**Kick-off memo: vertical rack power distribution unit**

Colocation customers run out of equipment slots before they run out of power. They need a 0U power distribution unit: a passive strip that stands upright at the rear of a server rack and splits one 30 A feed among 16 IEC 60320 C13 outlets. We plan 3,000 a year. Factory cost should stay below 110 US dollars, with tooling spread over three years.

**Supply.** 200-240 V, two lines and earth, 24 A continuous, from a NEMA L6-30 receptacle up to 2.5 m away. Outlet circuits need overcurrent protection of 20 A at most, opening both lines. One fault may darken no more than half the outlets. A brushing sleeve must not switch anything off. Rear-aisle air reaches 45 °C.

**Cords.** At least twelve outlets feed machines that run day and night. Their plugs must not creep out or be brushed out, though a deliberate pull need not be resisted. Securing and freeing them takes one hand and less than 30 N. Plugs are up to 21.5 mm thick and stand 33 mm high, with boots of 11 to 14 mm. Unsecured, a plug pulls out with 10 to 50 N.

**Room.** In service, 670 mm long, 55 mm wide and 95 mm out from the tray face at most, plugs included, cords apart. One person hangs it: 3.5 kg at most with its supply cord.

**Rack.** The tray has two keyholes 311.15 mm apart, for heads of 12 mm on 6.3 mm necks, 2.5 mm under the head. With the supply end down, a post face lies 23 mm left of the keyhole line. It has an M5 thread 449 ± 3 mm above the lower keyhole and 59 mm out from the tray face.

**Safety.** Clearance 2 mm and creepage 2.5 mm from live metal to earth and between lines. A 12 mm finger reaches nothing live. Earth path 0.1 ohm at most from case to any outlet. The supply cord's anchorage holds a 156 N pull.

## Design

**What the feed and the rack ask for**

At 208 V the unit passes 24 × 208 = 5.0 kW. A 20 A circuit carries 16 A continuously, so two circuits cover the 24 A. The mechanical cases are 156 N on the supply cord and 50 N on any plug.

**1. One column of outlets**

An outlet with its moat and walls is 32.8 mm wide, so two columns need 65.6 mm. Turned a quarter, two rows at 25 mm pitch need 50.6 mm, and case walls and cover edges add 4.4 mm. That fills all 55 mm before any bracket or plug latch. One column fits a 44 mm housing.

**2. Two breakers, in line with the outlets**

Two two-pole breakers of 20 A each feed eight outlets. Four would darken only a quarter of the strip, but at their 65.2 mm spacing the 606 mm housing grows to 736 mm, against 670 mm. I choose hydraulic-magnetic breakers because their trip current hardly shifts in 45 °C air, as a thermal type's would. A guard covers the off half of each rocker, and a thin tool through its slot switches off.

**3. A housing with a step**

- Breaker, terminals and cover take 59.2 mm, so the first 168 mm is 75 mm deep and leaves 14.8 mm above the floor for wires.
- Outlets, rails and terminals need 42.2 mm with the floor, so the rest is 44 mm deep.
- A uniform 75 mm case would be simpler, but a plug's back would stand 75 + 2 + 33 = 110 mm from the tray, against 95 mm. With the step it stands at 79 mm.

**4. Own outlet blocks on common rails**

Sixteen bought outlets would need 48 terminals and their jumpers. Instead, six identical brass rails each join the like contacts of eight outlets and need one push-on terminal each. This is the main choice for the cost aim.

Pin columns are 7 mm apart by standard. A 4 mm rail leaves 3 mm to its neighbour. Folded as a channel 7.8 mm high from 0.8 mm brass, it has 13.6 mm² of section: 16 / 13.6 = 1.2 A/mm². The push-on tab and the 1 mm long neck to it have less, 6.3 × 0.8 mm, at 3.2 A/mm².

Contact leaves rise from the channel's walls. A 2 mm pin opens their 0.8 mm gap by 0.6 mm a side. I estimate 9 N a leaf, so six leaves at friction 0.2 to 0.45 hold a plug with 11 to 24 N.

**5. Blocks that clamp the cover**

Four outlets share one moulding, used four times, which keeps the tool small. Its flange lies in front of the cover. A back shuts three rails in under two bodies, and its props bear behind the cover. Eight screws from the rear clamp the stack, so plug push and pull both end in the sheet. Glass-filled V0 nylon insulates and carries the screws.

**6. A case that opens at the side**

Floor, left wall and ends are one folded sheet. The right wall is separate: a full channel 42 mm wide inside and 75 mm deep leaves an ordinary brake punch no room, and the open side lets wires be laid in.

Steel of 1 mm is too thin for a good M3 thread, so threads are extruded into collars 2.1 mm deep. Plain threads in 2 mm sheet would be simpler, but about 0.13 m² of sheet makes that 1 kg heavier, near 3.9 kg.

The breaker cover is 1.2 mm because it anchors the cord. I estimate first yield at 183 N. Scaled by thickness squared, 1 mm sheet would yield near 127 N, below 156 N.

**7. A wire over each pair of plugs**

Locking cords would put the cost on the customer. A swinging wire works with ordinary ones, and one wire per pair halves the pieces. Two notches snap round the boots and stand behind the plugs. Its 12 mm pivots are shut in between the right wall's sill and the floor's bevel, outside the wiring space, and friction holds any angle.

Seven wires secure fourteen outlets. The pair beside the breakers stays open for equipment that comes and goes; its slots are punched all the same.

**8. Hanging and earthing**

Two turned buttons fit the keyholes. A flat bracket on the left takes the M5 screw, in line with the gap between the last two blocks. The wires there are 8.7 mm apart, enough for a driver's shaft; toward the ends of the ± 3 mm, one wire must be pressed aside.

The cord's earth has its own nut on a stud in the floor. Toothed washers under three case screws earth both covers and the right wall.

**Making, at 3,000 units a year**

- Chassis, right wall, covers: punched, folded, powder coated. One inside bend radius; threads and earth points masked.
- Side bracket: laser cut, countersunk, powder coated.
- Outlet bodies (12,000) and backs (6,000): injection moulded in two-plate tools, with draft and no undercuts.
- Rails (18,000): blanked, formed on a multi-slide, tin plated.
- Retaining wires (21,000): bent on a CNC wire bender, passivated.
- Buttons (6,000): turned, zinc plated.
- Bought: breakers, 3 m cord with moulded plug, strain relief, terminals, splices, wire, earth stud, nuts, clinch nuts, screws and washers.

**Assembly**

1. Set four bodies in the outlet cover; add rails, backs, screws and push-on terminals.
2. Snap cord and bushing into the breaker cover; screw on the breakers and connect them.
3. Hook the wires into the right wall.
4. Press stud and clinch nuts into the chassis.
5. Fasten the cord's earth first, then the two bank earths; crimp the line splices.
6. Screw both covers to the left wall and lay the wires through the open side.
7. Close the right wall; add bracket and buttons.
8. Test earth continuity, insulation and every outlet.

**Check against the brief**

- 16 C13 outlets: met in number, four blocks of four. As they are our own, they must still pass the gauges and type tests of IEC 60320.
- 200-240 V: met, the breakers are rated 240 V and the plug 250 V.
- 24 A continuous: met by ratings (30 A plug, two 16 A circuits). Heating in 45 °C air: to be tested.
- Protection of 20 A on both lines: met. Half the outlets left live: met for an overload behind one breaker; for a short circuit there, it must still be checked that the feed's own 30 A breaker stays on; missed for a fault in the supply cord or its splices, which darkens all sixteen. One feed cannot cure that, so before release the buyer must either let the limit count from the breakers on or allow a second feed and its mass. The model still has only the one feed.
- Accidental switching off: met by the guard, whose slot over the off half is only 5 × 1.8 mm.
- Receptacle 2.5 m away: met, 3 m cord.
- Twelve secured outlets: met, fourteen. Hold against creep and brushing, and the 30 N hand force: to be tested.
- Plug pull-out 10 to 50 N: to be tested; the low estimate is only just above 10 N.
- Length: met, 606 mm. Width: met, 47.3 mm over the bracket and the feet of the upright wires. Depth: met, 82 mm at the cord bushing.
- Mass: met by estimate, 1.9 kg plus about 1 kg of cord, against 3.5 kg.
- Keyholes and M5 thread: met; the 12 mm slot covers ± 3 mm.
- Clearance, 2 mm: met; worst from a line rail to a block screw, 2.75 mm, or about 2.6 mm with the rail pushed over. Creepage, 2.5 mm: not shown, as the same path leaves only 0.1 mm for moulding tolerances. These must be added up before release, and the screws moved outward if they need more.
- Finger: met; outlet slots are 2.6 × 5 mm and the wall's slots 3 × 6 mm.
- Earth path, 0.1 ohm: to be tested.
- Cord pull, 156 N: to be tested; the estimated margin is 17 %.
- Cost: not costed; parts, labour and tooling spread over 9,000 units have yet to be summed against 110 dollars. Common rails, repeated mouldings and general sheet tools serve it.

**Trade-offs I accept**

- Two outlets have no wire.
- The wires do not withstand a hard pull on a cord.
- Between the thickest plugs, two wire legs share a 3.5 mm gap with 0.3 mm to spare in all. Bending tolerance may use that up, so the hand force must be tested with plugs of 21.5 mm side by side, and thinner wire used if they jam.
- A wide tray stops an opening wire at about 60 degrees; it clears the plugs from about 30.
- Off the rack, a wire forced past its last stop at 183 degrees will bend.

design.py (build123d, millimetres) builds the pieces and their assembly, and ends with product, the parts list, where each made piece names the folder of its shop programs. Its other words: bodies: what moves as one, the first standing still; joins: how the copies of a body hold; joints: a tree, each at 0 in the pose drawn; holds_by: the pair that keeps a setting, or hand, or load; flexible: thin and springy; stops: copies that meet at the end of a range; cables: drawn only; order: each copy with the way it comes from, and how far; show: about six seconds of the product at work; stands: false if it is held, hung or bolted down; mounted: what a wall, door or bench holds; yearly: how many are made in a year; spec: the ratings, loads, sizes and flows of such a product; turn: leaves its place by turning; tools: tool points with their payload.

FILE: design.py
"""Vertical (0U) rack power distribution unit: 16 C13 outlets, two 20 A breakers, L6-30P cord."""
from math import radians, tan

from build123d import *


# Housing: x across, y from the cord end, z from its back
T, BOX_T, BEND_R = 1, 1.2, 1  # the breaker cover is thicker: it carries cord and breakers
WIDTH, LENGTH = 44, 606
LOW, HIGH, BOX_L = 44, 75, 168  # depth at the outlets, depth and length of the breaker box
PLAY = 0.2  # between a cover and a wall
COVER_W, LIP = WIDTH - 2 * (T + PLAY), 11
COVER_FROM = BOX_L - 5  # the outlet cover reaches under the box
SEAM, END_GAP, RELIEF, NICK = 0.3, 0.6, 2.5, 1.2  # gap at a corner, gap under a cover's edges, notch and slit at the end of a bend
END_W, FOLD_W, NOTCH_W = WIDTH - 2 * (T + SEAM), 35, COVER_W - 2 * (BOX_T + SEAM + 0.1)  # an end wall, its bend, its top
NEAR_END, FAR_END = (HIGH, BOX_T, 8), (LOW, T, 16)  # height of the cover, its thickness, and where the end wall's ears begin
EAR_L = 19
STEP_H, STEP_W = HIGH - LOW - END_GAP, COVER_W - 2 * (BOX_T + SEAM)  # the box's far wall
TONGUE_W, TONGUE_H, TONGUE_PLAY = 10, 2.5, 0.3  # it stands in a slot of the outlet cover
# No brake punch reaches into so deep a channel: the right wall is screwed to an upstand of the floor
UPSTAND_H, UPSTAND_FROM, UPSTAND_TO = 15, EAR_L + T, LENGTH - RELIEF - NICK
BEVEL, SILL = 4.4, 4  # the floor's bevel and the right wall's sill enclose the retainers' pivots
BEVEL_X = WIDTH / 2 - T - BEVEL
SCREW_D, SCREW_L, SCREW_DOWN = 3, 5, 6.5  # length and height of the case screws
SINK_D, SINK_HOLE = 5.5, 4.2
COLLAR_H = 1.1  # extruded and tapped M3
BOND_RISE = 0.3  # of a screw on its countersunk toothed washer

# Outlets: IEC 60320 C13, for C14 plugs with pins of 2 x 4
BOSS_W, BOSS_L, BOSS_CUT, BOSS_R = 23, 15.8, 5, 3.5
BOSS_H = 18
PIN_X, PIN_Y = 7, 2
SLOT_W, SLOT_L = 2.6, 5
MOAT = 3.3
WALL, BOSS_WALL, DRAFT = 1.6, 1.5, 0.5
PITCH, BLOCK_PITCH, FIRST_BLOCK = 25, 108.5, 222.5
FLANGE_W, FLANGE_L, FLANGE_T = 35, 102.5, 2
WINDOW_W, WINDOW_L, WINDOW_R = 33.4, 101.2, 1.5  # in the cover
PINS = [(-PIN_X, PIN_Y), (0, -PIN_Y), (PIN_X, PIN_Y)]  # line, earth, line
OUTLETS = [(k - 1.5) * PITCH for k in range(4)]
BLOCKS = [FIRST_BLOCK + k * BLOCK_PITCH for k in range(4)]
GAPS = [y + BLOCK_PITCH / 2 for y in BLOCKS[:3]]
BANKS = GAPS[::2]  # two blocks share their rails, their back and a breaker
FLOOR = FLANGE_T - BOSS_H - WALL  # underside of a body, below the cover's face

# Inside a bank of outlets
BANK_BLOCKS = (-BLOCK_PITCH / 2, BLOCK_PITCH / 2)
BANK_OUTLETS = [block + y for block in BANK_BLOCKS for y in OUTLETS]
RIB_T = 1.2
NOOK_X, NOOK_Y = 13.2, 1.4  # the screws stand in the nooks between outlets
NOOKS = [(side * NOOK_X, NOOK_Y + y) for y in (-PITCH, PITCH) for side in (-1, 1)]
BANK_NOOKS = [(x, block + y) for block in BANK_BLOCKS for x, y in NOOKS]
POST_W, POST_L, PILOT_D, PILOT_END, TAPPING_HOLE = 6, 7, 2.3, 1.95, 3.2
BLADE_W, BLADE_T, BLADE_H, BLADE_LEAD = 6.3, 0.8, 8, 1  # push-on tabs to IEC 61210, on rails and breakers
RAIL_W, RAIL_H, RAIL_L, RAIL_T, RAIL_R, RAIL_PLAY = 4, 7.8, 192.5, BLADE_T, 0.7, 0.2
TAB_GAP = 1
TAB_X, TAB_Y = (RAIL_T - RAIL_W) / 2, -RAIL_L / 2 - TAB_GAP - BLADE_W / 2
LEAF_W, ROOT_H, WAIST, WAIST_H, MOUTH, LEAF_H = 5.5, 1.5, 0.8, 13, 2.2, 15  # gaps between two leaves, and their heights
LEAF = [((gap + RAIL_T) / 2, z) for gap, z in ((RAIL_W - 2 * RAIL_T, 0), (RAIL_W - 2 * RAIL_T, ROOT_H), (WAIST, WAIST_H), (MOUTH, LEAF_H))]
BACK_W, BACK_T, BACK_WALL = 22.8, 9.6, 2.2
CHANNEL_FROM, CHANNEL_TO = TAB_Y - BLADE_W / 2 - PIN_Y - RAIL_PLAY, RAIL_L / 2 + PIN_Y + RAIL_PLAY
LUG_X, LUG_L, PROP_T = 18.3, 6.4, 1.8

# Retainers, measured from their pivot. They take C14 plugs up to 21.5 thick and 33 high, and latch round a boot of 11 to 14
WIRE_D, WIRE_R = 1.6, 2.4
BAIL_W, KNEE_H, BAIL_H, SHOULDER, REACH = 48.2, 43, 78, 25, 36
NOTCH_DEEP, NOTCH_MOUTH, NOTCH_END = 23.5, 11, 15.5
FOOT = 3.5  # it rises through the wall at 45 degrees
PIVOT_L = 12
PORT_W, PORT_H, PORT_SPAN = 3, 6, 48  # slots in the right wall, too narrow for a pivot to slide out
PIVOT_X, PIVOT_Z = WIDTH / 2 - T - BEND_R, T + BEND_R  # in the right wall's bend
KNEE_OUT = WIDTH / 2 + WIRE_D / 2 - PIVOT_X  # upright, the knees lie on the wall's edge
OPEN = 76  # laid aside; it is clear of the plugs from 30, and meets a wide tray at 60
SWING = 183  # until the feet lie on the bevel
SEATS = [y + side * PITCH for y in BLOCKS for side in (-1, 1)]
PORTS = [y + side * PORT_SPAN / 2 for y in SEATS for side in (-1, 1)]
RETAINERS = list(zip(SEATS[1:], [68, OPEN, 0, 0, 0, 0, 0]))  # place and angle; the first seat is empty

# Breakers
BREAKERS = [63.1, 128.3]
POLE, BREAKER_HOLES = 19.2, 42.2
BREAKER_L, BREAKER_H = 50.8, 44
BEZEL_L, BEZEL_H, BEZEL_PLAY = 32, 2.2, 0.3
ROCKER_W, ROCKER_OPEN, GUARD_T, TOOL_SLOT_Y = 15.8, 16.4, 1, -9.5
ROCKER_L, ROCKER_AXIS, ROCKER_TILT = 27.6, (-1.6, 0.4), 12
BLADE_Y = 19
FLAG_DOWN, FLAG_OUT = 11, 11  # the mouth of a flag terminal's barrel
BREAKER_SCREWS = [(x * POLE / 2, y * BREAKER_HOLES / 2) for x in (-1, 1) for y in (-1, 1)]
BREAKER_TABS = [(x * POLE / 2, y * BLADE_Y) for x in (-1, 1) for y in (-1, 1)]

# Cord
CORD_D, CORD_Y = 15, 22
BUSH_D, BUSH_H = 24.5, 7
BUSH_HOLE, BUSH_FLATS, BUSH_TAIL, BUSH_BARB, BUSH_GRIP = 22.2, 19.6, 12, 0.8, 1.5
PLUG_D, PLUG_BAND, PLUG_GRIP, PLUG_BODY, PLUG_L = 43, 44.5, 47, 42, 62
PLUG = Pos(-256, 631, PLUG_BAND / 2) * Rot(0, 0, 43) * Rot(90, 0, 0)
CORD_END, CORE_D, BRANCH_D = HIGH - BUSH_TAIL - 4, 4.2, 3.6  # 10 AWG cores, 12 AWG branches
LINE_LANE, LINE_HEIGHTS, LOAD_LANE, LOAD_Z, EARTH_LANE, EARTH_Z = 8.5, (9, 5.5), 15, 5.5, 10.5, 11.5  # where the branches run
SPLICE_D, SPLICE_L, SPLICE_AT = 9.5, 36, (7, 20, 14)

# Mounting and earth
BRACKET_Y, BRACKET_L, BRACKET_TOP, BRACKET_R = 505, 120, 72, 2
BRACKET_H, BRACKET_SCREWS = 50, (-50, 50)
RACK_SLOT, RACK_SLOT_L, RACK_SLOT_Y, RACK_SLOT_Z = 5.5, 12, GAPS[2], 59  # for an M5 screw that is driven between two blocks' plugs
BUTTON_D, BUTTON_HEAD, BUTTON_NECK, BUTTON_H = 12, 2.5, 6.3, 5  # for the keyholes of a tool-less 0U PDU tray
BUTTON_FROM, BUTTON_PITCH = 45, 311.15  # the tray's keyholes lie 12.25 inches apart
BUTTONS = [BUTTON_FROM, BUTTON_FROM + BUTTON_PITCH]
BUTTON_HOLE, BUTTON_SINK, BUTTON_CHAMFER, BUTTON_SCREW_L = 4.5, 9, 0.3, 10
DIMPLE_D, DIMPLE_H, CLINCH_HOLE = 16, 1.5, 5.4  # a dimple seats each button, stiffens the floor and holds an M4 clinch nut
STUD_D, STUD_L, STUD_Y = 4, 20, BREAKERS[1]
WASHER_T, RING_T, RING_WIRE_Z, NUT_H = 0.8, 1, 2.8, 3.2
RING_TURNS = (-90, 55, 90)  # to the cord, which lies lowest under its own nut, to the far bank and to the near bank
EARTH_STACKS = [T + k * (WASHER_T + RING_T + NUT_H) for k in range(3)]

# Case screws, as (side, y, z)
END_SCREW = 14
BOX_SCREWS = [END_SCREW, BOX_L - 7]
COVER_SCREWS = [BOX_L, *GAPS, LENGTH - END_SCREW]
LEFT_SCREWS = [BRACKET_Y + y for y in BRACKET_SCREWS]
LIP_SCREWS = [(side, y, top - SCREW_DOWN) for top, row in ((HIGH, BOX_SCREWS), (LOW, COVER_SCREWS)) for y in row for side in (-1, 1)]
EAR_SCREWS = [(side, y, z) for y, z in ((END_SCREW, 51), (LENGTH - END_SCREW, 25)) for side in (-1, 1)]
UPSTAND_SCREWS = [(1, y, 10.5) for y in (*BREAKERS, *SEATS)]  # one between the pivots of each retainer
CASE_SCREWS = LIP_SCREWS + EAR_SCREWS + UPSTAND_SCREWS
BONDS = [(-1, BOX_SCREWS[1], HIGH - SCREW_DOWN), (-1, GAPS[0], LOW - SCREW_DOWN), UPSTAND_SCREWS[1]]  # toothed washers earth both covers and the right wall
OUTLET_COLLARS = [(side, y) for y in COVER_SCREWS for side in (-1, 1)] + [(-1, y) for y in LEFT_SCREWS]
BOX_COLLARS = [(side, y) for y in BOX_SCREWS for side in (-1, 1)]
HOUSING = Pos(0, 0, BUTTON_H)

UP = (Align.CENTER, Align.CENTER, Align.MIN)
DOWN = (Align.CENTER, Align.CENTER, Align.MAX)
ON_BASE = (Align.CENTER, Align.MIN)


def wall_at(side, x, y, z):
    """A place on a side face, its z pointing outward."""
    return Location((side * x, y, z), (0, side * 90, 0))


def downward(z, y=0):
    """A level plane whose sketches are extruded down."""
    return Plane((0, y, z), x_dir=(-1, 0, 0), z_dir=(0, 0, -1))


def channel(width, height, t=T, r=BEND_R):
    """Section of a folded U that stands on its back."""
    with BuildSketch() as section:
        Rectangle(width, height, align=ON_BASE)
        fillet(section.vertices().group_by(Axis.Y)[0], r + t)
        with Locations((0, t)):
            RectangleRounded(width - 2 * t, 2 * height, r, align=ON_BASE, mode=Mode.SUBTRACT)
    return section.sketch


def countersink():
    with BuildPart() as tool:
        Cone(SINK_HOLE / 2, SINK_D / 2, (SINK_D - SINK_HOLE) / 2, align=DOWN)
        Cylinder(SINK_HOLE / 2, BOX_T, align=DOWN)
    return tool.part


def folded(corners, t=T, r=BEND_R):
    """Section of a sheet whose middle runs through the corners."""
    with BuildSketch() as section:
        with BuildLine():
            FilletPolyline(corners, radius=r + t / 2)
        trace(line_width=t)
    return section.sketch


def cover(start, end, collars, t):
    """A channel with its face on z = 0, and tapped collars at (side, y) in its lips."""
    with BuildPart() as blank:
        with BuildSketch(Plane.XZ.offset(-start)):
            add(channel(COVER_W, LIP, t), rotation=180)
        extrude(amount=start - end)
        with Locations([wall_at(side, COVER_W / 2, y, -SCREW_DOWN) for side, y in collars]):
            Cylinder((SCREW_D + t) / 2, t + COLLAR_H, align=DOWN)
            Hole(SCREW_D / 2, t + COLLAR_H)
    return blank.part


def end_wall(top, cover_t, ear_from):
    """Folded up from the floor, its face on y = 0; two ears lie inside the side walls, below the cover's lips."""
    ear_to = top - LIP - END_GAP
    with BuildPart() as wall:
        with BuildSketch(Plane.YZ):
            add(folded([(RELIEF, T / 2), (T / 2, T / 2), (T / 2, RELIEF)]))
        extrude(amount=FOLD_W / 2, both=True)
        with BuildSketch(Plane.XZ):
            with Locations((0, RELIEF)):
                Rectangle(END_W, ear_from - NICK - RELIEF, align=ON_BASE)
                Rectangle(COVER_W - 2 * RELIEF, ear_to + NICK - RELIEF, align=ON_BASE)
            with Locations((0, ear_to + NICK)):
                Rectangle(NOTCH_W, LIP - cover_t - NICK, align=ON_BASE)
        extrude(amount=-T)
        with BuildSketch(Plane.XY.offset(ear_from)):
            add(channel(COVER_W, EAR_L))
        extrude(amount=ear_to - ear_from)
    return wall.part


def make_chassis():
    """Floor, left wall and both end walls."""
    left, right, bevel = (T - WIDTH) / 2, (WIDTH - 3 * T) / 2, BEVEL_X - T / 2 * tan(radians(22.5))
    with BuildPart() as chassis:
        with BuildSketch(Plane.XZ):
            add(folded([(left, HIGH), (left, T / 2), (bevel, T / 2), (right, T / 2 + right - bevel), (right, UPSTAND_H)]))
        extrude(amount=-LENGTH)
        with Locations((0, BOX_L + LENGTH / 2, LOW)):
            Box(WIDTH, LENGTH, HIGH, align=UP, mode=Mode.SUBTRACT)
        # Bevel and upstand stop short of the ends, where the floor runs on flat
        for start, end, flat_from in ((0, UPSTAND_FROM, 0), (UPSTAND_TO, LENGTH, UPSTAND_TO + NICK)):
            with Locations((BEVEL_X - NICK, start)):
                Box(WIDTH, end - start, LOW, align=Align.MIN, mode=Mode.SUBTRACT)
            with Locations((0, flat_from)):
                Box(FOLD_W / 2, end - start - NICK, T, align=Align.MIN)
        with Locations((0, 0), (0, LENGTH)):
            Box(WIDTH, 2 * RELIEF, RELIEF, align=UP, mode=Mode.SUBTRACT)
        with Locations([wall_at(side, WIDTH / 2, y, z) for side, y, z in CASE_SCREWS if side < 0]):
            add(countersink(), mode=Mode.SUBTRACT)
        with Locations([wall_at(-1, WIDTH / 2, y, LOW - SCREW_DOWN) for y in LEFT_SCREWS]):
            Hole(SINK_HOLE / 2, T)
        add(end_wall(*NEAR_END))
        with Locations(Location((0, LENGTH, 0), (0, 0, 180))):
            add(end_wall(*FAR_END))
        with Locations([wall_at(side, x, y, z) for x, screws in ((COVER_W / 2, EAR_SCREWS), (WIDTH / 2 - T, UPSTAND_SCREWS)) for side, y, z in screws]):
            Cylinder((SCREW_D + T) / 2, T + COLLAR_H, align=DOWN)
            Hole(SCREW_D / 2, T + COLLAR_H)
        for z, mode in ((T, Mode.ADD), (0, Mode.SUBTRACT)):
            with Locations([(0, y, z) for y in BUTTONS]):
                Cone(DIMPLE_D / 2 + DIMPLE_H, DIMPLE_D / 2, DIMPLE_H, align=UP, mode=mode)
        with Locations([(0, y, DIMPLE_H + T) for y in BUTTONS]):
            Hole(CLINCH_HOLE / 2, T)
        with Locations((0, STUD_Y, T)):
            Hole(STUD_D / 2, T)
    return chassis.part


def make_right_wall():
    """Its sill shuts the retainers' pivots in under the floor's bevel, outside the wiring space."""
    with BuildPart() as wall:
        with BuildSketch(Plane.XZ):
            add(folded([((WIDTH - T) / 2, HIGH), ((WIDTH - T) / 2, T / 2), (WIDTH / 2 - SILL, T / 2)]))
        extrude(amount=-LENGTH)
        with Locations((0, BOX_L + LENGTH / 2, LOW)):
            Box(WIDTH, LENGTH, HIGH, align=UP, mode=Mode.SUBTRACT)
        with Locations([(0, y) for y in PORTS]):
            Box(WIDTH, PORT_W, PORT_H, align=UP, mode=Mode.SUBTRACT)
        with Locations([wall_at(side, WIDTH / 2, y, z) for side, y, z in CASE_SCREWS if side > 0]):
            add(countersink(), mode=Mode.SUBTRACT)
    return wall.part


def make_outlet_cover():
    with BuildPart() as outlet_cover:
        add(cover(COVER_FROM, LENGTH, OUTLET_COLLARS, T))
        with BuildSketch():
            with Locations([(0, y) for y in BLOCKS]):
                RectangleRounded(WINDOW_W, WINDOW_L, WINDOW_R)
            with Locations((0, BOX_L - BOX_T / 2)):
                Rectangle(TONGUE_W + 2 * TONGUE_PLAY, BOX_T + 2 * TONGUE_PLAY)
        extrude(amount=-T, mode=Mode.SUBTRACT)
    return outlet_cover.part


def make_breaker_cover():
    with BuildPart() as breaker_cover:
        add(cover(0, BOX_L, BOX_COLLARS, BOX_T))
        with Locations((0, BOX_L)):
            Box(WIDTH, 2 * RELIEF, RELIEF, align=DOWN, mode=Mode.SUBTRACT)
        # The step wall, folded down between the lips
        with BuildSketch(Plane.YZ):
            add(channel(2 * BOX_L, STEP_H, BOX_T), rotation=180)
            split(bisect_by=Plane.YZ)
        extrude(amount=COVER_W / 2 - RELIEF, both=True)
        with BuildSketch(Plane.XZ.offset(-BOX_L)):
            with Locations((0, -STEP_H)):
                Rectangle(END_W, STEP_H - LIP - SEAM, align=ON_BASE)
                Rectangle(STEP_W, STEP_H - RELIEF, align=ON_BASE)
                Rectangle(TONGUE_W, 2 * TONGUE_H)
        extrude(amount=BOX_T)
        # The rockers' windows run out through the right bend
        with Locations([(-BEZEL_PLAY, y) for y in BREAKERS]):
            Box(WIDTH, BEZEL_L + 2 * BEZEL_PLAY, RELIEF, align=(Align.MIN, Align.CENTER, Align.MAX), mode=Mode.SUBTRACT)
        with Locations([(0, y) for y in BREAKERS]), Locations(BREAKER_SCREWS):
            add(countersink(), mode=Mode.SUBTRACT)
        with BuildSketch():
            with Locations((0, CORD_Y)):
                Circle(BUSH_HOLE / 2)
                Rectangle(BUSH_HOLE, BUSH_FLATS, mode=Mode.INTERSECT)
        extrude(amount=-BOX_T, mode=Mode.SUBTRACT)
    return breaker_cover.part


def make_side_bracket():
    """Flat, its outer face on z = 0, its top edge on y = 0."""
    with BuildPart() as bracket:
        with BuildSketch():
            RectangleRounded(BRACKET_L, BRACKET_H, BRACKET_R, align=(Align.CENTER, Align.MAX))
            with Locations((BRACKET_Y - RACK_SLOT_Y, RACK_SLOT_Z - BRACKET_TOP)):
                SlotOverall(RACK_SLOT_L, RACK_SLOT, mode=Mode.SUBTRACT)
        extrude(amount=-T)
        with Locations([(x, LOW - SCREW_DOWN - BRACKET_TOP) for x in BRACKET_SCREWS]):
            add(countersink(), mode=Mode.SUBTRACT)
    return bracket.part


def c13(grow):
    """The outline of a C13 boss, grown all round; the bevelled corners lie on the earth side."""
    with BuildSketch() as outline:
        Rectangle(BOSS_W + 2 * grow, BOSS_L + 2 * grow)
        fillet(outline.vertices().group_by(Axis.Y)[-1], BOSS_R + grow)
        chamfer(outline.vertices().group_by(Axis.Y)[0], BOSS_CUT + 2 * grow * tan(radians(22.5)))
    return outline.sketch


def moat():
    """The room round a boss that takes the plug's shroud."""
    with BuildPart() as room:
        with BuildSketch(Plane.XY.offset(FLANGE_T)):
            add(c13(MOAT))
        extrude(amount=-BOSS_H)
        draft(room.faces().filter_by(Axis.Z, reverse=True), Plane.XY.offset(FLANGE_T), -DRAFT)
        with BuildSketch(Plane.XY.offset(FLOOR + WALL)):
            add(c13(0))
        extrude(amount=BOSS_H, taper=DRAFT, mode=Mode.SUBTRACT)
    return room.part


def pockets():
    """The three contact pockets of a boss, open to the rear."""
    with BuildPart() as room:
        with BuildSketch(Plane.XY.offset(FLOOR)):
            add(c13(-BOSS_WALL))
        extrude(amount=-FLOOR, taper=DRAFT)
        with BuildSketch(downward(0)):
            with GridLocations(PIN_X, 0, 2, 1):
                Rectangle(RIB_T, BOSS_L)
        extrude(amount=-FLOOR, taper=DRAFT, mode=Mode.SUBTRACT)
    return room.part


def make_outlet_body():
    """Four outlets; the flange lies on z = 0."""
    with BuildPart() as body:
        with BuildSketch():
            RectangleRounded(FLANGE_W, FLANGE_L, 1.5)
        extrude(amount=FLANGE_T, taper=2)
        for y in OUTLETS:
            with BuildSketch(downward(0, y)):
                add(c13(MOAT + WALL))
            extrude(amount=-FLOOR, taper=DRAFT)
        with BuildSketch(downward(0)):
            with Locations(NOOKS):
                RectangleRounded(POST_W, POST_L, 1)  # screw posts
        extrude(amount=-FLOOR, taper=DRAFT)
        with Locations([(0, y) for y in OUTLETS]):
            add(moat(), mode=Mode.SUBTRACT)
            add(pockets(), mode=Mode.SUBTRACT)
            with Locations(PINS):
                Box(SLOT_W, SLOT_L, FLANGE_T, align=UP, mode=Mode.SUBTRACT)
        with Locations(NOOKS):
            Cone(PILOT_D / 2, PILOT_END / 2, -FLOOR, align=DOWN, mode=Mode.SUBTRACT)
    return body.part


def rail_room():
    """Channels for the rails, slots for their tabs and holes for the screws."""
    with BuildPart() as room:
        with BuildSketch(Plane((0, CHANNEL_FROM, FLOOR - RAIL_H))):
            with GridLocations(PIN_X, 0, 3, 1):
                Rectangle(RAIL_W + RAIL_PLAY, CHANNEL_TO - CHANNEL_FROM, align=ON_BASE)
        extrude(amount=RAIL_H, taper=-DRAFT)
        with Locations([(x + TAB_X, y + TAB_Y, FLOOR - RAIL_H) for x, y in PINS]):
            Box(BLADE_T + RAIL_PLAY, BLADE_W + 2 * RAIL_PLAY, BACK_T - RAIL_H, align=DOWN)
        with Locations([(x, y, FLOOR) for x, y in BANK_NOOKS]):
            Cone(TAPPING_HOLE / 2, TAPPING_HOLE / 2 + BACK_T * tan(radians(DRAFT)), BACK_T, align=DOWN)
    return room.part


def make_outlet_back():
    """Shuts three rails in under two bodies; its screws clamp the cover between their flanges and its props."""
    with BuildPart() as back:
        with BuildSketch(Plane.XY.offset(FLOOR)):
            with Locations((0, CHANNEL_FROM - BACK_WALL)):
                RectangleRounded(BACK_W, CHANNEL_TO - CHANNEL_FROM + 2 * BACK_WALL, 2, align=ON_BASE)
            with Locations([(0, y) for x, y in BANK_NOOKS if x > 0]):
                Rectangle(2 * LUG_X, LUG_L)
        extrude(amount=-BACK_T, taper=1)
        with BuildSketch(Plane.XY.offset(FLOOR)):
            with Locations([(0, y) for x, y in BANK_NOOKS if x > 0]), GridLocations(2 * LUG_X - PROP_T, 0, 2, 1):
                Rectangle(PROP_T, LUG_L)
        extrude(amount=-FLOOR - T, taper=DRAFT)
        add(rail_room(), mode=Mode.SUBTRACT)
    return back.part

def make_bus_rail():
    """One stamping: a channel below z = 0, a pair of contact leaves for each of eight outlets, and a push-on tab."""
    # The channel's walls flex with the leaves: a 2 mm pin is gripped with about 9 N a side
    with BuildPart() as rail:
        with BuildSketch(Plane.XZ):
            with Locations((0, -RAIL_H)):
                add(channel(RAIL_W, RAIL_H, RAIL_T, RAIL_R))
        extrude(amount=RAIL_L / 2, both=True)
        with BuildSketch([Plane.XZ.offset(-y) for y in BANK_OUTLETS]):
            add(folded(LEAF, RAIL_T, RAIL_R))
            mirror(about=Plane.YZ)
        extrude(amount=LEAF_W / 2, both=True)
        with BuildSketch(Plane.YZ.offset(TAB_X)) as tab:
            with Locations((TAB_Y - BLADE_W / 2, 0)):
                Rectangle(BLADE_W, BACK_T + BLADE_H, align=(Align.MIN, Align.MAX))
                chamfer(tab.vertices().group_by(Axis.Y)[0], BLADE_LEAD)
                Rectangle(BLADE_W + TAB_GAP, RAIL_H - RAIL_T - RAIL_R, align=(Align.MIN, Align.MAX))
        extrude(amount=RAIL_T / 2, both=True)
    return rail.part


def retainer_corners():
    """From one pivot end up the leg, round both cord notches and down to the other."""
    leg = BAIL_W / 2
    half = [(0, leg - PIVOT_L, 0), (0, leg, 0), (FOOT, leg, FOOT), (KNEE_OUT, leg, KNEE_H), (-SHOULDER, leg, BAIL_H), (-REACH, leg, BAIL_H)]
    for x, y in ((0, NOTCH_MOUTH), (NOTCH_DEEP, NOTCH_END), (NOTCH_DEEP, -NOTCH_END), (0, -NOTCH_MOUTH)):
        half.append((x - REACH, (PITCH + y) / 2, BAIL_H))
    return half + [(x, -y, z) for x, y, z in half[::-1]]


def make_retainer():
    with BuildPart() as retainer:
        with BuildLine() as path:
            FilletPolyline(retainer_corners(), radius=WIRE_R)
        with BuildSketch(path.line ^ 0):
            Circle(WIRE_D / 2)
        sweep()
    return retainer.part


def make_button():
    """Head on z = 0."""
    with BuildPart() as button:
        Cylinder(BUTTON_D / 2, BUTTON_HEAD, align=UP)
        chamfer(button.edges().filter_by(GeomType.CIRCLE), BUTTON_CHAMFER)
        Cylinder(BUTTON_NECK / 2, BUTTON_H, align=UP)
        with Locations((0, 0, BUTTON_H)):
            Cylinder(BUTTON_D / 2, DIMPLE_H, align=UP)
        with Locations(Rot(180, 0, 0)):
            CounterSinkHole(BUTTON_HOLE / 2, BUTTON_SINK / 2, counter_sink_angle=90)
    return button.part


# Bought parts


def make_breaker():
    """Two poles behind one guarded rocker; z = 0 lies on the cover's underside."""
    with BuildPart() as breaker:
        Box(2 * POLE, BREAKER_L, BREAKER_H, align=DOWN)
        chamfer(breaker.edges().filter_by(Axis.Y), 0.6)
        with Locations((POLE / 2, 0, -T)):
            Box(POLE, BEZEL_L, BEZEL_H + T, align=UP)
        chamfer(breaker.faces().sort_by(Axis.Z)[-1].edges(), 0.3)
        with Locations((POLE / 2, 0, BEZEL_H - GUARD_T)):
            Box(ROCKER_W + 0.4, ROCKER_L + 0.8, 6.3, align=DOWN, mode=Mode.SUBTRACT)
            with Locations((0, (ROCKER_L + 0.8 - ROCKER_OPEN) / 2)):
                Box(ROCKER_W + 0.4, ROCKER_OPEN, GUARD_T, align=UP, mode=Mode.SUBTRACT)  # the ON half is open
            with Locations((0, TOOL_SLOT_Y)):
                Box(5, 1.8, GUARD_T, align=UP, mode=Mode.SUBTRACT)  # a tool switches off through this slot
        with Locations((POLE / 2, *ROCKER_AXIS)):
            Cylinder(1.1, ROCKER_W + 2.2, rotation=(0, 90, 0), mode=Mode.SUBTRACT)
        with Locations(BREAKER_SCREWS):
            Hole(SCREW_D / 2, SCREW_L + 1)
        with Locations([(x, y, -BREAKER_H) for x, y in BREAKER_TABS]):
            Box(BLADE_T, BLADE_W, BLADE_H, align=DOWN)
    return breaker.part


def make_rocker():
    """Switched on: its face lies flush with the guard."""
    y, half = ROCKER_AXIS[0], ROCKER_L / 2
    with BuildPart() as rocker:
        with BuildSketch(Plane.YZ.offset(POLE / 2)):
            Polygon((-half, -2.5), (half - 0.6, -2.5), (half, BEZEL_H), (y, BEZEL_H), (y, BEZEL_H - GUARD_T), (-half, BEZEL_H - GUARD_T), align=None)
        extrude(amount=ROCKER_W / 2, both=True)
        with Locations((POLE / 2, *ROCKER_AXIS)):
            Cylinder(1, ROCKER_W + 2, rotation=(0, 90, 0))
    return rocker.part


def make_push_on():
    """An insulated flag terminal; the wire leaves along -y."""
    with BuildPart() as push_on:
        Box(4.6, 9.4, FLAG_DOWN, align=DOWN)
        with BuildSketch(Plane.XZ.offset(FLAG_OUT)):
            with Locations((0, -FLAG_DOWN)):
                Circle(3)
        extrude(amount=-FLAG_OUT - 4.7)
        Box(BLADE_T - 0.06, BLADE_W - 0.06, BLADE_H, align=DOWN, mode=Mode.SUBTRACT)  # its rolled edges grip the tab
        with Locations(Location((0, -FLAG_OUT, -FLAG_DOWN), (90, 0, 0))):
            Hole(1.9, 5)
    return push_on.part


def make_splice():
    with BuildPart() as splice:
        Cylinder(SPLICE_D / 2, SPLICE_L, align=UP)
        Cylinder(SPLICE_D / 2 - 1, SPLICE_L, align=UP, mode=Mode.SUBTRACT)
    return splice.part


def make_strain_relief():
    """Grips the cord and snaps into a hole with two flats."""
    with BuildPart() as bushing:
        Cylinder(BUSH_HOLE / 2 - 0.1, BUSH_GRIP, align=DOWN)
        with Locations((0, 0, -BUSH_GRIP)):
            Cone(BUSH_HOLE / 2 - 1, BUSH_HOLE / 2 + BUSH_BARB, BUSH_TAIL - BUSH_GRIP, align=DOWN)
        Box(2 * BUSH_HOLE, BUSH_FLATS - 0.2, 3 * BUSH_TAIL, mode=Mode.INTERSECT)
        Cylinder(BUSH_D / 2, BUSH_H, align=UP)
        fillet(bushing.faces().sort_by(Axis.Z)[-1].edges(), 3)
        Hole(CORD_D / 2)
        with Locations(Rot(0, 0, 220)):
            Box(BUSH_D, 0.4, 3 * BUSH_TAIL, align=(Align.MIN, Align.CENTER, Align.CENTER), mode=Mode.SUBTRACT)
    return bushing.part


def make_plug():
    """Its face on z = 0, the cord toward +z."""
    r, band = PLUG_D / 2, PLUG_BAND / 2
    with BuildPart() as plug:
        with BuildSketch(Plane.XZ):
            Polygon((0, 0), (r, 0), (r, 14), (band, 15), (band, 28), (r, 29), (r - 1, PLUG_BODY), (0, PLUG_BODY), align=None)
        revolve(axis=Axis.Z)
        fillet(plug.faces().sort_by(Axis.Z)[-1].edges(), 7)
        fillet(plug.faces().sort_by(Axis.Z)[0].edges(), 1.5)
        with BuildSketch(Plane.XY.offset(15)):
            Circle(PLUG_GRIP / 2)
            Rectangle(PLUG_GRIP, 22, rotation=20, mode=Mode.INTERSECT)  # two grip pads
        extrude(amount=13)
        Cylinder(CORD_D / 2 + 2, PLUG_L, align=UP)
        with Locations([(0, 0, PLUG_L - 6 * k) for k in range(4)]):
            Cylinder(12, 3.8, align=DOWN)  # ribs of the bend relief
    return plug.part


def make_plug_blades():
    """NEMA L6-30P: three curved blades, the earth blade longest and hooked inward."""
    with BuildPart() as blades:
        for turn, arc, length in ((60, 42, 23), (175, 50, 20), (295, 42, 20)):
            with BuildSketch():
                with BuildLine():
                    CenterArc((0, 0), 12.7, turn - arc / 2, arc)
                trace(line_width=1.8)
            extrude(amount=-length)
        with PolarLocations(10.5, 1, 60):
            Box(4.5, 1.8, 23, align=DOWN)
    return blades.part


def make_screw():
    """M3, with an undercut countersunk head and a cross recess."""
    with BuildPart() as screw:
        Cone(SINK_D / 2 - 0.8, SINK_D / 2, 0.8, align=DOWN)
        Cylinder(SCREW_D / 2, SCREW_L, align=DOWN)
        for turn in (0, 90):
            with BuildSketch(Plane.XZ.rotated((0, 0, turn))):
                Polygon((-1.6, 0), (-0.4, -1.6), (0.4, -1.6), (1.6, 0), align=None)
            extrude(amount=0.35, both=True, mode=Mode.SUBTRACT)
    return screw.part


def make_tapping_screw():
    with BuildPart() as screw:
        Cylinder(2.8, 2.4, align=UP)
        fillet(screw.faces().sort_by(Axis.Z)[-1].edges(), 1)
        Cylinder(1.45, 16, align=DOWN)
    return screw.part


def make_button_screw():
    with BuildPart() as screw:
        Cone(2, 4.48, 2.48, align=DOWN)
        Cylinder(2, BUTTON_SCREW_L, align=DOWN)
        with BuildSketch():
            RegularPolygon(1.25, 6, major_radius=False)
        extrude(amount=-1.5, mode=Mode.SUBTRACT)
    return screw.part


def make_clinch_nut():
    with BuildPart() as nut:
        Cylinder(3.95, 2, align=UP)
        Cylinder(CLINCH_HOLE / 2, 0.9, align=DOWN)
        Hole(2)
    return nut.part


def make_earth_stud():
    with BuildPart() as stud:
        Cylinder(STUD_D / 2, STUD_L, align=UP)
    return stud.part


def make_nut():
    with BuildPart() as nut:
        with BuildSketch():
            RegularPolygon(3.5, 6, major_radius=False)
            Circle(STUD_D / 2, mode=Mode.SUBTRACT)
        extrude(amount=NUT_H)
    return nut.part


def make_toothed_washer():
    with BuildPart() as washer:
        with BuildSketch():
            Circle(STUD_D)
            Circle(STUD_D / 2 + 0.15, mode=Mode.SUBTRACT)
            with PolarLocations(STUD_D, 8):
                Rectangle(2, 1, mode=Mode.SUBTRACT)
        extrude(amount=WASHER_T)
    return washer.part


def make_bonding_washer():
    """A toothed cone that lies in a countersink; its rim on z = 0."""
    deep = (SINK_D - SINK_HOLE) / 2 + BOND_RISE
    with BuildPart() as washer:
        Cone(SINK_HOLE / 2, SINK_D / 2 + BOND_RISE, deep, align=DOWN)
        Cone(SINK_HOLE / 2 - BOND_RISE, SINK_D / 2, deep, align=DOWN, mode=Mode.SUBTRACT)
        with PolarLocations(SINK_D / 2, 8):
            Box(1, 0.4, 1, mode=Mode.SUBTRACT)
    return washer.part


def make_ring_terminal():
    """The wire leaves along +x."""
    with BuildPart() as ring:
        with BuildSketch():
            Circle(4.75)
            Rectangle(8.1, 4.7, align=(Align.MIN, Align.CENTER))
            Circle(2.15, mode=Mode.SUBTRACT)
        extrude(amount=RING_T)
        with BuildSketch(Plane((7.5, 0, RING_WIRE_Z), z_dir=(1, 0, 0))):
            Circle(2.8)
            Circle(1.8, mode=Mode.SUBTRACT)
        extrude(amount=6.2)
    return ring.part


if __name__ == "__main__":
    body, back, rail, retainer, button = make_outlet_body(), make_outlet_back(), make_bus_rail(), make_retainer(), make_button()
    breaker, rocker, push_on, splice = make_breaker(), make_rocker(), make_push_on(), make_splice()
    screw, tapping_screw, button_screw, clinch_nut = make_screw(), make_tapping_screw(), make_button_screw(), make_clinch_nut()
    nut, washer, ring, bonding_washer = make_nut(), make_toothed_washer(), make_ring_terminal(), make_bonding_washer()
    face, top = HOUSING * Pos(0, 0, LOW), HOUSING * Pos(0, 0, HIGH)
    banks = [face * Pos(0, y) for y in BANKS]
    rails = [bank * Pos(x, y, FLOOR) for bank in banks for x, y in PINS]
    breakers = [top * Pos(0, y, -BOX_T) for y in BREAKERS]
    stacks = [HOUSING * Pos(0, STUD_Y, z) * Rot(0, 0, turn) for z, turn in zip(EARTH_STACKS, RING_TURNS)]
    bracket = HOUSING * Plane((-WIDTH / 2 - T, BRACKET_Y, BRACKET_TOP), x_dir=(0, -1, 0), z_dir=(-1, 0, 0)).location
    assembly = Compound(children=[
        HOUSING * make_chassis(),  # Chassis-1
        HOUSING * make_right_wall(),  # Right wall-1
        face * make_outlet_cover(),  # Outlet cover-1
        top * make_breaker_cover(),  # Breaker cover-1
        bracket * make_side_bracket(),  # Side bracket-1
        *[face * Pos(0, y) * body for y in BLOCKS],  # Outlet body
        *[place * back for place in banks],  # Outlet back
        *[place * rail for place in rails],  # Bus rail
        *[place * Pos(x, y, FLOOR - BACK_T) * Rot(180, 0, 0) * tapping_screw for place in banks for x, y in BANK_NOOKS],  # Block screw
        *[HOUSING * Pos(PIVOT_X, y, PIVOT_Z) * Rot(0, angle, 0) * retainer for y, angle in RETAINERS],  # Retainer
        *[place * breaker for place in breakers],  # Breaker
        *[place * rocker for place in breakers],  # Breaker rocker
        *[place * Pos(x, y, BOX_T) * screw for place in breakers for x, y in BREAKER_SCREWS],  # Screw
        *[HOUSING * wall_at(side, WIDTH / 2 + BOND_RISE * ((side, y, z) in BONDS), y, z) * screw for side, y, z in CASE_SCREWS],  # Screw
        *[HOUSING * wall_at(-1, WIDTH / 2 + T, y, LOW - SCREW_DOWN) * screw for y in LEFT_SCREWS],  # Screw
        *[HOUSING * wall_at(side, WIDTH / 2 + BOND_RISE, y, z) * bonding_washer for side, y, z in BONDS],  # Bonding washer
        *[place * Pos(x, y, -BREAKER_H) * Rot(0, 0, 180 * (y < 0)) * push_on for place in breakers for x, y in BREAKER_TABS],  # Push-on terminal
        *[place * Pos(TAB_X, TAB_Y, -BACK_T) * push_on for place in rails],  # Push-on terminal
        *[HOUSING * Pos(side * SPLICE_AT[0], *SPLICE_AT[1:]) * splice for side in (-1, 1)],  # Line splice
        top * Pos(0, CORD_Y) * make_strain_relief(),  # Strain relief-1
        PLUG * make_plug(),  # Plug-1
        PLUG * make_plug_blades(),  # Plug blades-1
        HOUSING * Pos(0, STUD_Y) * make_earth_stud(),  # Earth stud-1
        *[place * washer for place in stacks],  # Toothed washer
        *[place * Pos(0, 0, WASHER_T) * ring for place in stacks],  # Earth ring terminal
        *[place * Pos(0, 0, WASHER_T + RING_T) * nut for place in stacks],  # Earth nut
        *[Pos(0, y) * button for y in BUTTONS],  # Mounting button
        *[Pos(0, y) * Rot(180, 0, 0) * button_screw for y in BUTTONS],  # Button screw
        *[HOUSING * Pos(0, y, DIMPLE_H + T) * clinch_nut for y in BUTTONS],  # Clinch nut
    ])


def at(x, y, z):
    """A point of the housing in the product's frame."""
    return [x, y, z + BUTTON_H]


def copies(name, count, first=1):
    return [f"{name}-{k}" for k in range(first, first + count)]


def cable(d, finish, points):
    """A cable that runs at each point the way from the point before to the next."""
    ways = [(Vector(points[min(k + 1, len(points) - 1)]) - Vector(points[max(k - 1, 0)])).normalized() for k in range(len(points))]
    return {"d": d, "finish": finish, "through": [["frame", list(p), list(way)] for p, way in zip(points, ways)]}


def to_rail(bank, x):
    """The last stretch of a wire, into the flag terminal of a rail."""
    mouth = BANKS[bank] + dict(PINS)[x] + TAB_Y - FLAG_OUT
    return [(x + TAB_X, mouth + y, LOW + FLOOR - BACK_T - FLAG_DOWN) for y in (-4, 4)]


def from_ring(k):
    """The first stretch of a wire, out of a ring terminal on the stud."""
    return [tuple((Pos(0, STUD_Y, EARTH_STACKS[k] + WASHER_T + RING_WIRE_Z) * Rot(0, 0, RING_TURNS[k]) * Pos(r, 0)).position) for r in (10, 15)]


def earth_wires():
    """From the cord to the stud, and from the stud to each bank."""
    runs = [(CORE_D, [(0, CORD_Y + 4, CORD_END), (0, CORD_Y + 8, 20), (0, CORD_Y + 23, 13), (0, STUD_Y - 40, 9), *from_ring(0)[::-1]]),
            (BRANCH_D, [*from_ring(1), *[(EARTH_LANE, y, EARTH_Z) for y in (STUD_Y + 24, BOX_L, BLOCKS[1])], *to_rail(1, 0)]),
            (BRANCH_D, [*from_ring(2), *to_rail(0, 0)])]
    return [cable(d, "green plastic", [at(*p) for p in run]) for d, run in runs]


def line_wires(side, finish):
    """One line: from the cord to its splice, through a pole of each breaker, and on to a bank each."""
    sx, sy, sz = SPLICE_AT
    pole, barrel, mouth = POLE / 2, HIGH - BOX_T - BREAKER_H - FLAG_DOWN, BLADE_Y - FLAG_OUT
    runs = [(CORE_D, [(3, sy, CORD_END), (sx, sy, sz + SPLICE_L), (sx, sy, sz + SPLICE_L - 12)], [])]
    lanes = [[(LOAD_LANE, y, LOAD_Z) for y in (BREAKERS[0] + 30, BREAKERS[0] + 45, BLOCKS[1])], [(LOAD_LANE - 1, STUD_Y + 12, 9.5)]]
    for y, bank, start, z, lane in zip(BREAKERS, (1, 0), (sx + BRANCH_D / 2, sx - BRANCH_D / 2), LINE_HEIGHTS, lanes):
        runs += [(BRANCH_D, [(start, sy, sz + 12), (start, sy, sz - 1), (start, sy + 10, z), (LINE_LANE, y - 22, z), (LINE_LANE - 1, y - 4, 12),
                             (pole, y + mouth - 2, barrel), (pole, y + mouth + 4, barrel)], []),
                 (BRANCH_D, [(pole, y - mouth - 4, barrel), (pole, y - mouth + 2, barrel), (LOAD_LANE - 1, y + 2, barrel - 2), *lane], to_rail(bank, side * PIN_X))]
    return [cable(d, finish, [at(side * x, y, z) for x, y, z in run] + [at(*p) for p in end]) for d, run, end in runs]


def cord():
    coils = [(-3, 42, 128), (-8, 74, 125), (-19, 122, 107), (-34, 189, 71), (-41, 262, 45), (-49, 333, 38), (-70, 403, 40), (-116, 463, 42),
             (-220, 510, 35), (-320, 514, 20), (-375, 445, 9), (-354, 343, 8), (-285, 249, 14), (-209, 199, 24), (-142, 189, 25), (-83, 223, 17),
             (-41, 279, 8), (-37, 346, 8), (-74, 423, 8), (-143, 470, 8), (-223, 478, 8), (-296, 434, 8), (-309, 326, 20), (-256, 249, 28),
             (-177, 226, 26), (-112, 250, 27), (-73, 315, 30), (-83, 397, 35), (-136, 455, 41), (-217, 478, 36), (-276, 438, 26), (-281, 353, 14),
             (-254, 271, 8), (-194, 212, 8), (-139, 203, 8), (-93, 242, 8), (-79, 317, 10), (-104, 397, 22), (-156, 500, 24)]
    tail = [tuple((PLUG * Pos(0, 0, z)).position) for z in (PLUG_L + 8, PLUG_L - 2)]
    return cable(CORD_D, "#2c2c2e plastic", [at(0, CORD_Y, z) for z in (CORD_END, HIGH, HIGH + 22)] + coils + tail)


def wall_steps(side):
    """The toothed washers and the screws of one side wall."""
    way = {"from": [side, 0, 0], "travel": 10}
    return [{"put": [f"{name}-{k}" for k, place in enumerate(places, first) if place[0] == side], **way}
            for name, places, first in (("Bonding washer", BONDS, 1), ("Screw", CASE_SCREWS, 9))]


BLACK = "#26272a paint"
BREAKER = "two-pole hydraulic-magnetic circuit breaker 20 A 240 V, UL 489, flat guarded rocker"
CORD_SET = "NEMA mains plug L6-30P, moulded on 3 m cord SJT 10/3, 30 A 250 V"
ABOVE, BELOW, LEFT = {"from": [0, 0, 1], "travel": 80}, {"from": [0, 0, -1], "travel": 25}, {"from": [-1, 0, 0], "travel": 10}
product = {
    "name": "0U rack power distribution unit, 16 x C13, L6-30P",
    "yearly": 3000,
    "pieces": {
        "Chassis": {"folder": "chassis", "material": "steel DC01", "finish": BLACK},
        "Right wall": {"folder": "right_wall", "material": "steel DC01", "finish": BLACK},
        "Outlet cover": {"folder": "outlet_cover", "material": "steel DC01", "finish": BLACK},
        "Breaker cover": {"folder": "breaker_cover", "material": "steel DC01", "finish": BLACK},
        "Side bracket": {"folder": "side_bracket", "material": "steel DC01", "finish": BLACK},
        "Outlet body": {"folder": "outlet_body", "material": "PA6-GF30 V0", "finish": "#343538 plastic"},
        "Outlet back": {"folder": "outlet_back", "material": "PA6-GF30 V0", "finish": "#343538 plastic"},
        "Bus rail": {"folder": "bus_rail", "material": "brass C260", "finish": "tin"},
        "Retainer": {"folder": "retainer", "material": "stainless spring steel 301", "finish": "stainless steel", "flexible": True},
        "Mounting button": {"folder": "mounting_button", "material": "free-cutting steel 11SMnPb30", "finish": "zinc steel"},
        "Breaker": {"bought": BREAKER, "material": "pa66", "finish": "#1c1c1e plastic", "grams": 126,
                    "threads": [{"male": False, "d": SCREW_D, "pitch": 0.5, "from": [x, y, 0], "to": [x, y, -SCREW_L - 1]} for x, y in BREAKER_SCREWS]},
        "Breaker rocker": {"bought": BREAKER, "material": "pa66", "finish": "#1c1c1e plastic", "grams": 3},
        "Plug": {"bought": CORD_SET, "material": "pvc", "finish": "#2c2c2e plastic", "grams": 90},
        "Plug blades": {"bought": CORD_SET, "material": "brass", "finish": "nickel", "grams": 14},
        "Strain relief": {"bought": "strain relief bushing, hole 22.2 x 19.6, round cord 15", "material": "pa6", "finish": "black plastic", "grams": 4},
        "Push-on terminal": {"bought": "insulated push-on flag terminal 6.3 x 0.8, 4-6 mm2, 24 A", "material": "brass, tinned", "finish": "yellow plastic", "grams": 1.5},
        "Line splice": {"bought": "insulated crimp step-down butt splice 12-10 to 8 AWG, 30 A", "material": "copper, tinned", "finish": "red plastic", "grams": 4},
        "Earth ring terminal": {"bought": "crimp ring terminal M4, 4-6 mm2", "material": "copper, tinned", "finish": "tin", "grams": 1.5},
        "Toothed washer": {"bought": "toothed lock washer M4, DIN 6797 A", "material": "spring steel", "finish": "zinc steel", "grams": 0.2},
        "Screw": {"bought": "countersunk screw M3x5, undercut head, cross recess", "material": "steel", "finish": "blackened steel", "grams": 0.3,
                  "threads": [{"male": True, "d": SCREW_D, "pitch": 0.5, "from": [0, 0, -0.8], "to": [0, 0, -SCREW_L]}]},
        "Block screw": {"bought": "TAPPING 2.9x16"},
        "Button screw": {"bought": f"ISO10642 M4x{BUTTON_SCREW_L}"},
        "Bonding washer": {"bought": "countersunk toothed lock washer M3, DIN 6797 V", "material": "spring steel", "finish": "zinc steel", "grams": 0.03},
        "Clinch nut": {"bought": "CLINCH M4"},
        "Earth stud": {"bought": f"STUD M4x{STUD_L}"},
        "Earth nut": {"bought": "ISO4032 M4"},
    },

    "bodies": {"frame": [],
               **{f"retainer {k}": [f"Retainer-{k}"] for k in range(1, 8)},
               **{f"rocker {k}": [f"Breaker rocker-{k}"] for k in (1, 2)}},
    "joins": [
        # A push-on grips its tab by its sprung edges and a dimple
        *[[f"Push-on terminal-{k + 1}", f"Breaker-{k // 4 + 1}", "press"] for k in range(8)],
        *[[terminal, rail, "press"] for terminal, rail in zip(copies("Push-on terminal", 6, 9), copies("Bus rail", 6))],
        # Nuts and stud are self-clinching: the sheet flows into a groove under their heads
        *[[name, "Chassis-1", "press"] for name in (*copies("Clinch nut", 2), "Earth stud-1")],
        ["Strain relief-1", "Breaker cover-1", "snap"]],
    "joints": [
        # A retainer's sprung ends cock in the wall's bend, and friction holds any angle; shut, its notches latch round the plugs' boots
        *[{"name": f"swing {k}", "type": "hinge", "on": "frame", "moves": f"retainer {k}", "at": at(PIVOT_X, y, PIVOT_Z), "axis": [0, 1, 0],
           "range": [-angle, SWING - angle], "holds_by": [f"Retainer-{k}", "Right wall-1"]} for k, (y, angle) in enumerate(RETAINERS, 1)],
        *[{"name": f"off {k}", "type": "hinge", "on": "frame", "moves": f"rocker {k}", "at": at(POLE / 2, y + ROCKER_AXIS[0], HIGH - BOX_T + ROCKER_AXIS[1]),
           "axis": [1, 0, 0], "range": [0, ROCKER_TILT], "holds_by": [f"Breaker rocker-{k}", f"Breaker-{k}"]} for k, y in enumerate(BREAKERS, 1)]],
    "stops": [{"joint": f"swing {k}", "at": end - angle, "between": [f"Retainer-{k}", stop]}
              for k, (y, angle) in enumerate(RETAINERS, 1) for end, stop in ((0, "Right wall-1"), (SWING, "Chassis-1"))],
    "cables": [cord(), *earth_wires(), *line_wires(-1, "black plastic"), *line_wires(1, "red plastic")],
    "order": [
        {"group": "outlets", "steps": [
            {"put": ["Outlet cover-1"]},
            {"put": copies("Outlet body", 4), **ABOVE},
            *[{"put": copies(name, count), **BELOW} for name, count in (("Bus rail", 6), ("Outlet back", 2), ("Block screw", 16))],
            {"put": copies("Push-on terminal", 6, 9), **BELOW}]},
        {"group": "box", "steps": [
            {"put": ["Breaker cover-1"]},
            {"put": ["Strain relief-1"], **ABOVE},
            *[{"put": [f"Breaker-{k}", f"Breaker rocker-{k}"], **BELOW} for k in (1, 2)],
            {"put": copies("Screw", 8), **ABOVE},
            {"put": copies("Push-on terminal", 8), **BELOW}]},
        # Swung open, each retainer hooks into its slots over the sill's edge
        {"group": "side", "steps": [
            {"put": ["Right wall-1"]},
            *[{"put": [f"Retainer-{k}"], "turn": {"at": at(PIVOT_X, y, PIVOT_Z), "axis": [0, 1, 0], "angle": 90 - angle}, "path": [[-5, 0, 0], [0, 0, -50]]}
              for k, (y, angle) in enumerate(RETAINERS, 1)]]},
        {"put": ["Chassis-1"]},
        {"put": ["Earth stud-1"], **BELOW},
        {"put": copies("Clinch nut", 2), **ABOVE},
        # Plug and splices hang on the cord, which went in with the bushing; the wires are laid through the open right side
        {"put": ["Plug-1", "Plug blades-1"], **ABOVE},
        *[{"put": [f"{name}-{k}"], **ABOVE} for k in (1, 2, 3) for name in ("Toothed washer", "Earth ring terminal", "Earth nut")],
        {"put": copies("Line splice", 2), **ABOVE},
        {"put": ["@outlets"], **ABOVE},
        {"put": ["@box"], **ABOVE}, *wall_steps(-1),
        {"put": ["@side"], "from": [1, 0, 0], "travel": 50}, *wall_steps(1),
        {"put": ["Side bracket-1"], **LEFT},
        {"put": copies("Screw", 2, 9 + len(CASE_SCREWS)), **LEFT},
        *[{"put": copies(name, 2), **BELOW} for name in ("Mounting button", "Button screw")]],
    "show": [
        {"move": {"off 1": ROCKER_TILT, "off 2": ROCKER_TILT}, "seconds": 0.7},
        {"move": {f"swing {k}": OPEN - angle for k, (y, angle) in enumerate(RETAINERS, 1)}, "seconds": 2},
        {"move": {f"swing {k}": -angle for k, (y, angle) in enumerate(RETAINERS, 1)}, "seconds": 2},
        {"move": {"off 1": 0}, "seconds": 0.6},
        {"move": {"off 2": 0}, "seconds": 0.6}],
    "stands": False,
    "mounted": [*copies("Mounting button", 2), "Side bracket-1"],
    "spec": {
        # The buttons carry it; the bracket's rack screw is undone, and the unit is lifted along its keyholes before it is pulled
        "swap": {"pull": [0, 0, 1], "grip": "Chassis-1", "tools": True},
        "grams": 1900,  # without the cord
        "loads": [{"on": "Strain relief-1", "newtons": 156, "way": [0, 0, 1]}, {"on": "Outlet body-1", "newtons": 50, "way": [0, 0, 1]}],
        "volts": 240, "watts": 5000, "ip": 20,  # it passes these watts on, and loses about 20 of them
        "mates": [["Outlet body-1", "C13"]],  # each of its four bosses is a C13 face
        "amps": dict.fromkeys(copies("Bus rail", 6), 20),  # the middle rail of a bank is earth, and carries current only in a fault
        "live": {f"Bus rail-{k}": 240 for k in (1, 3, 4, 6)},
    },
}
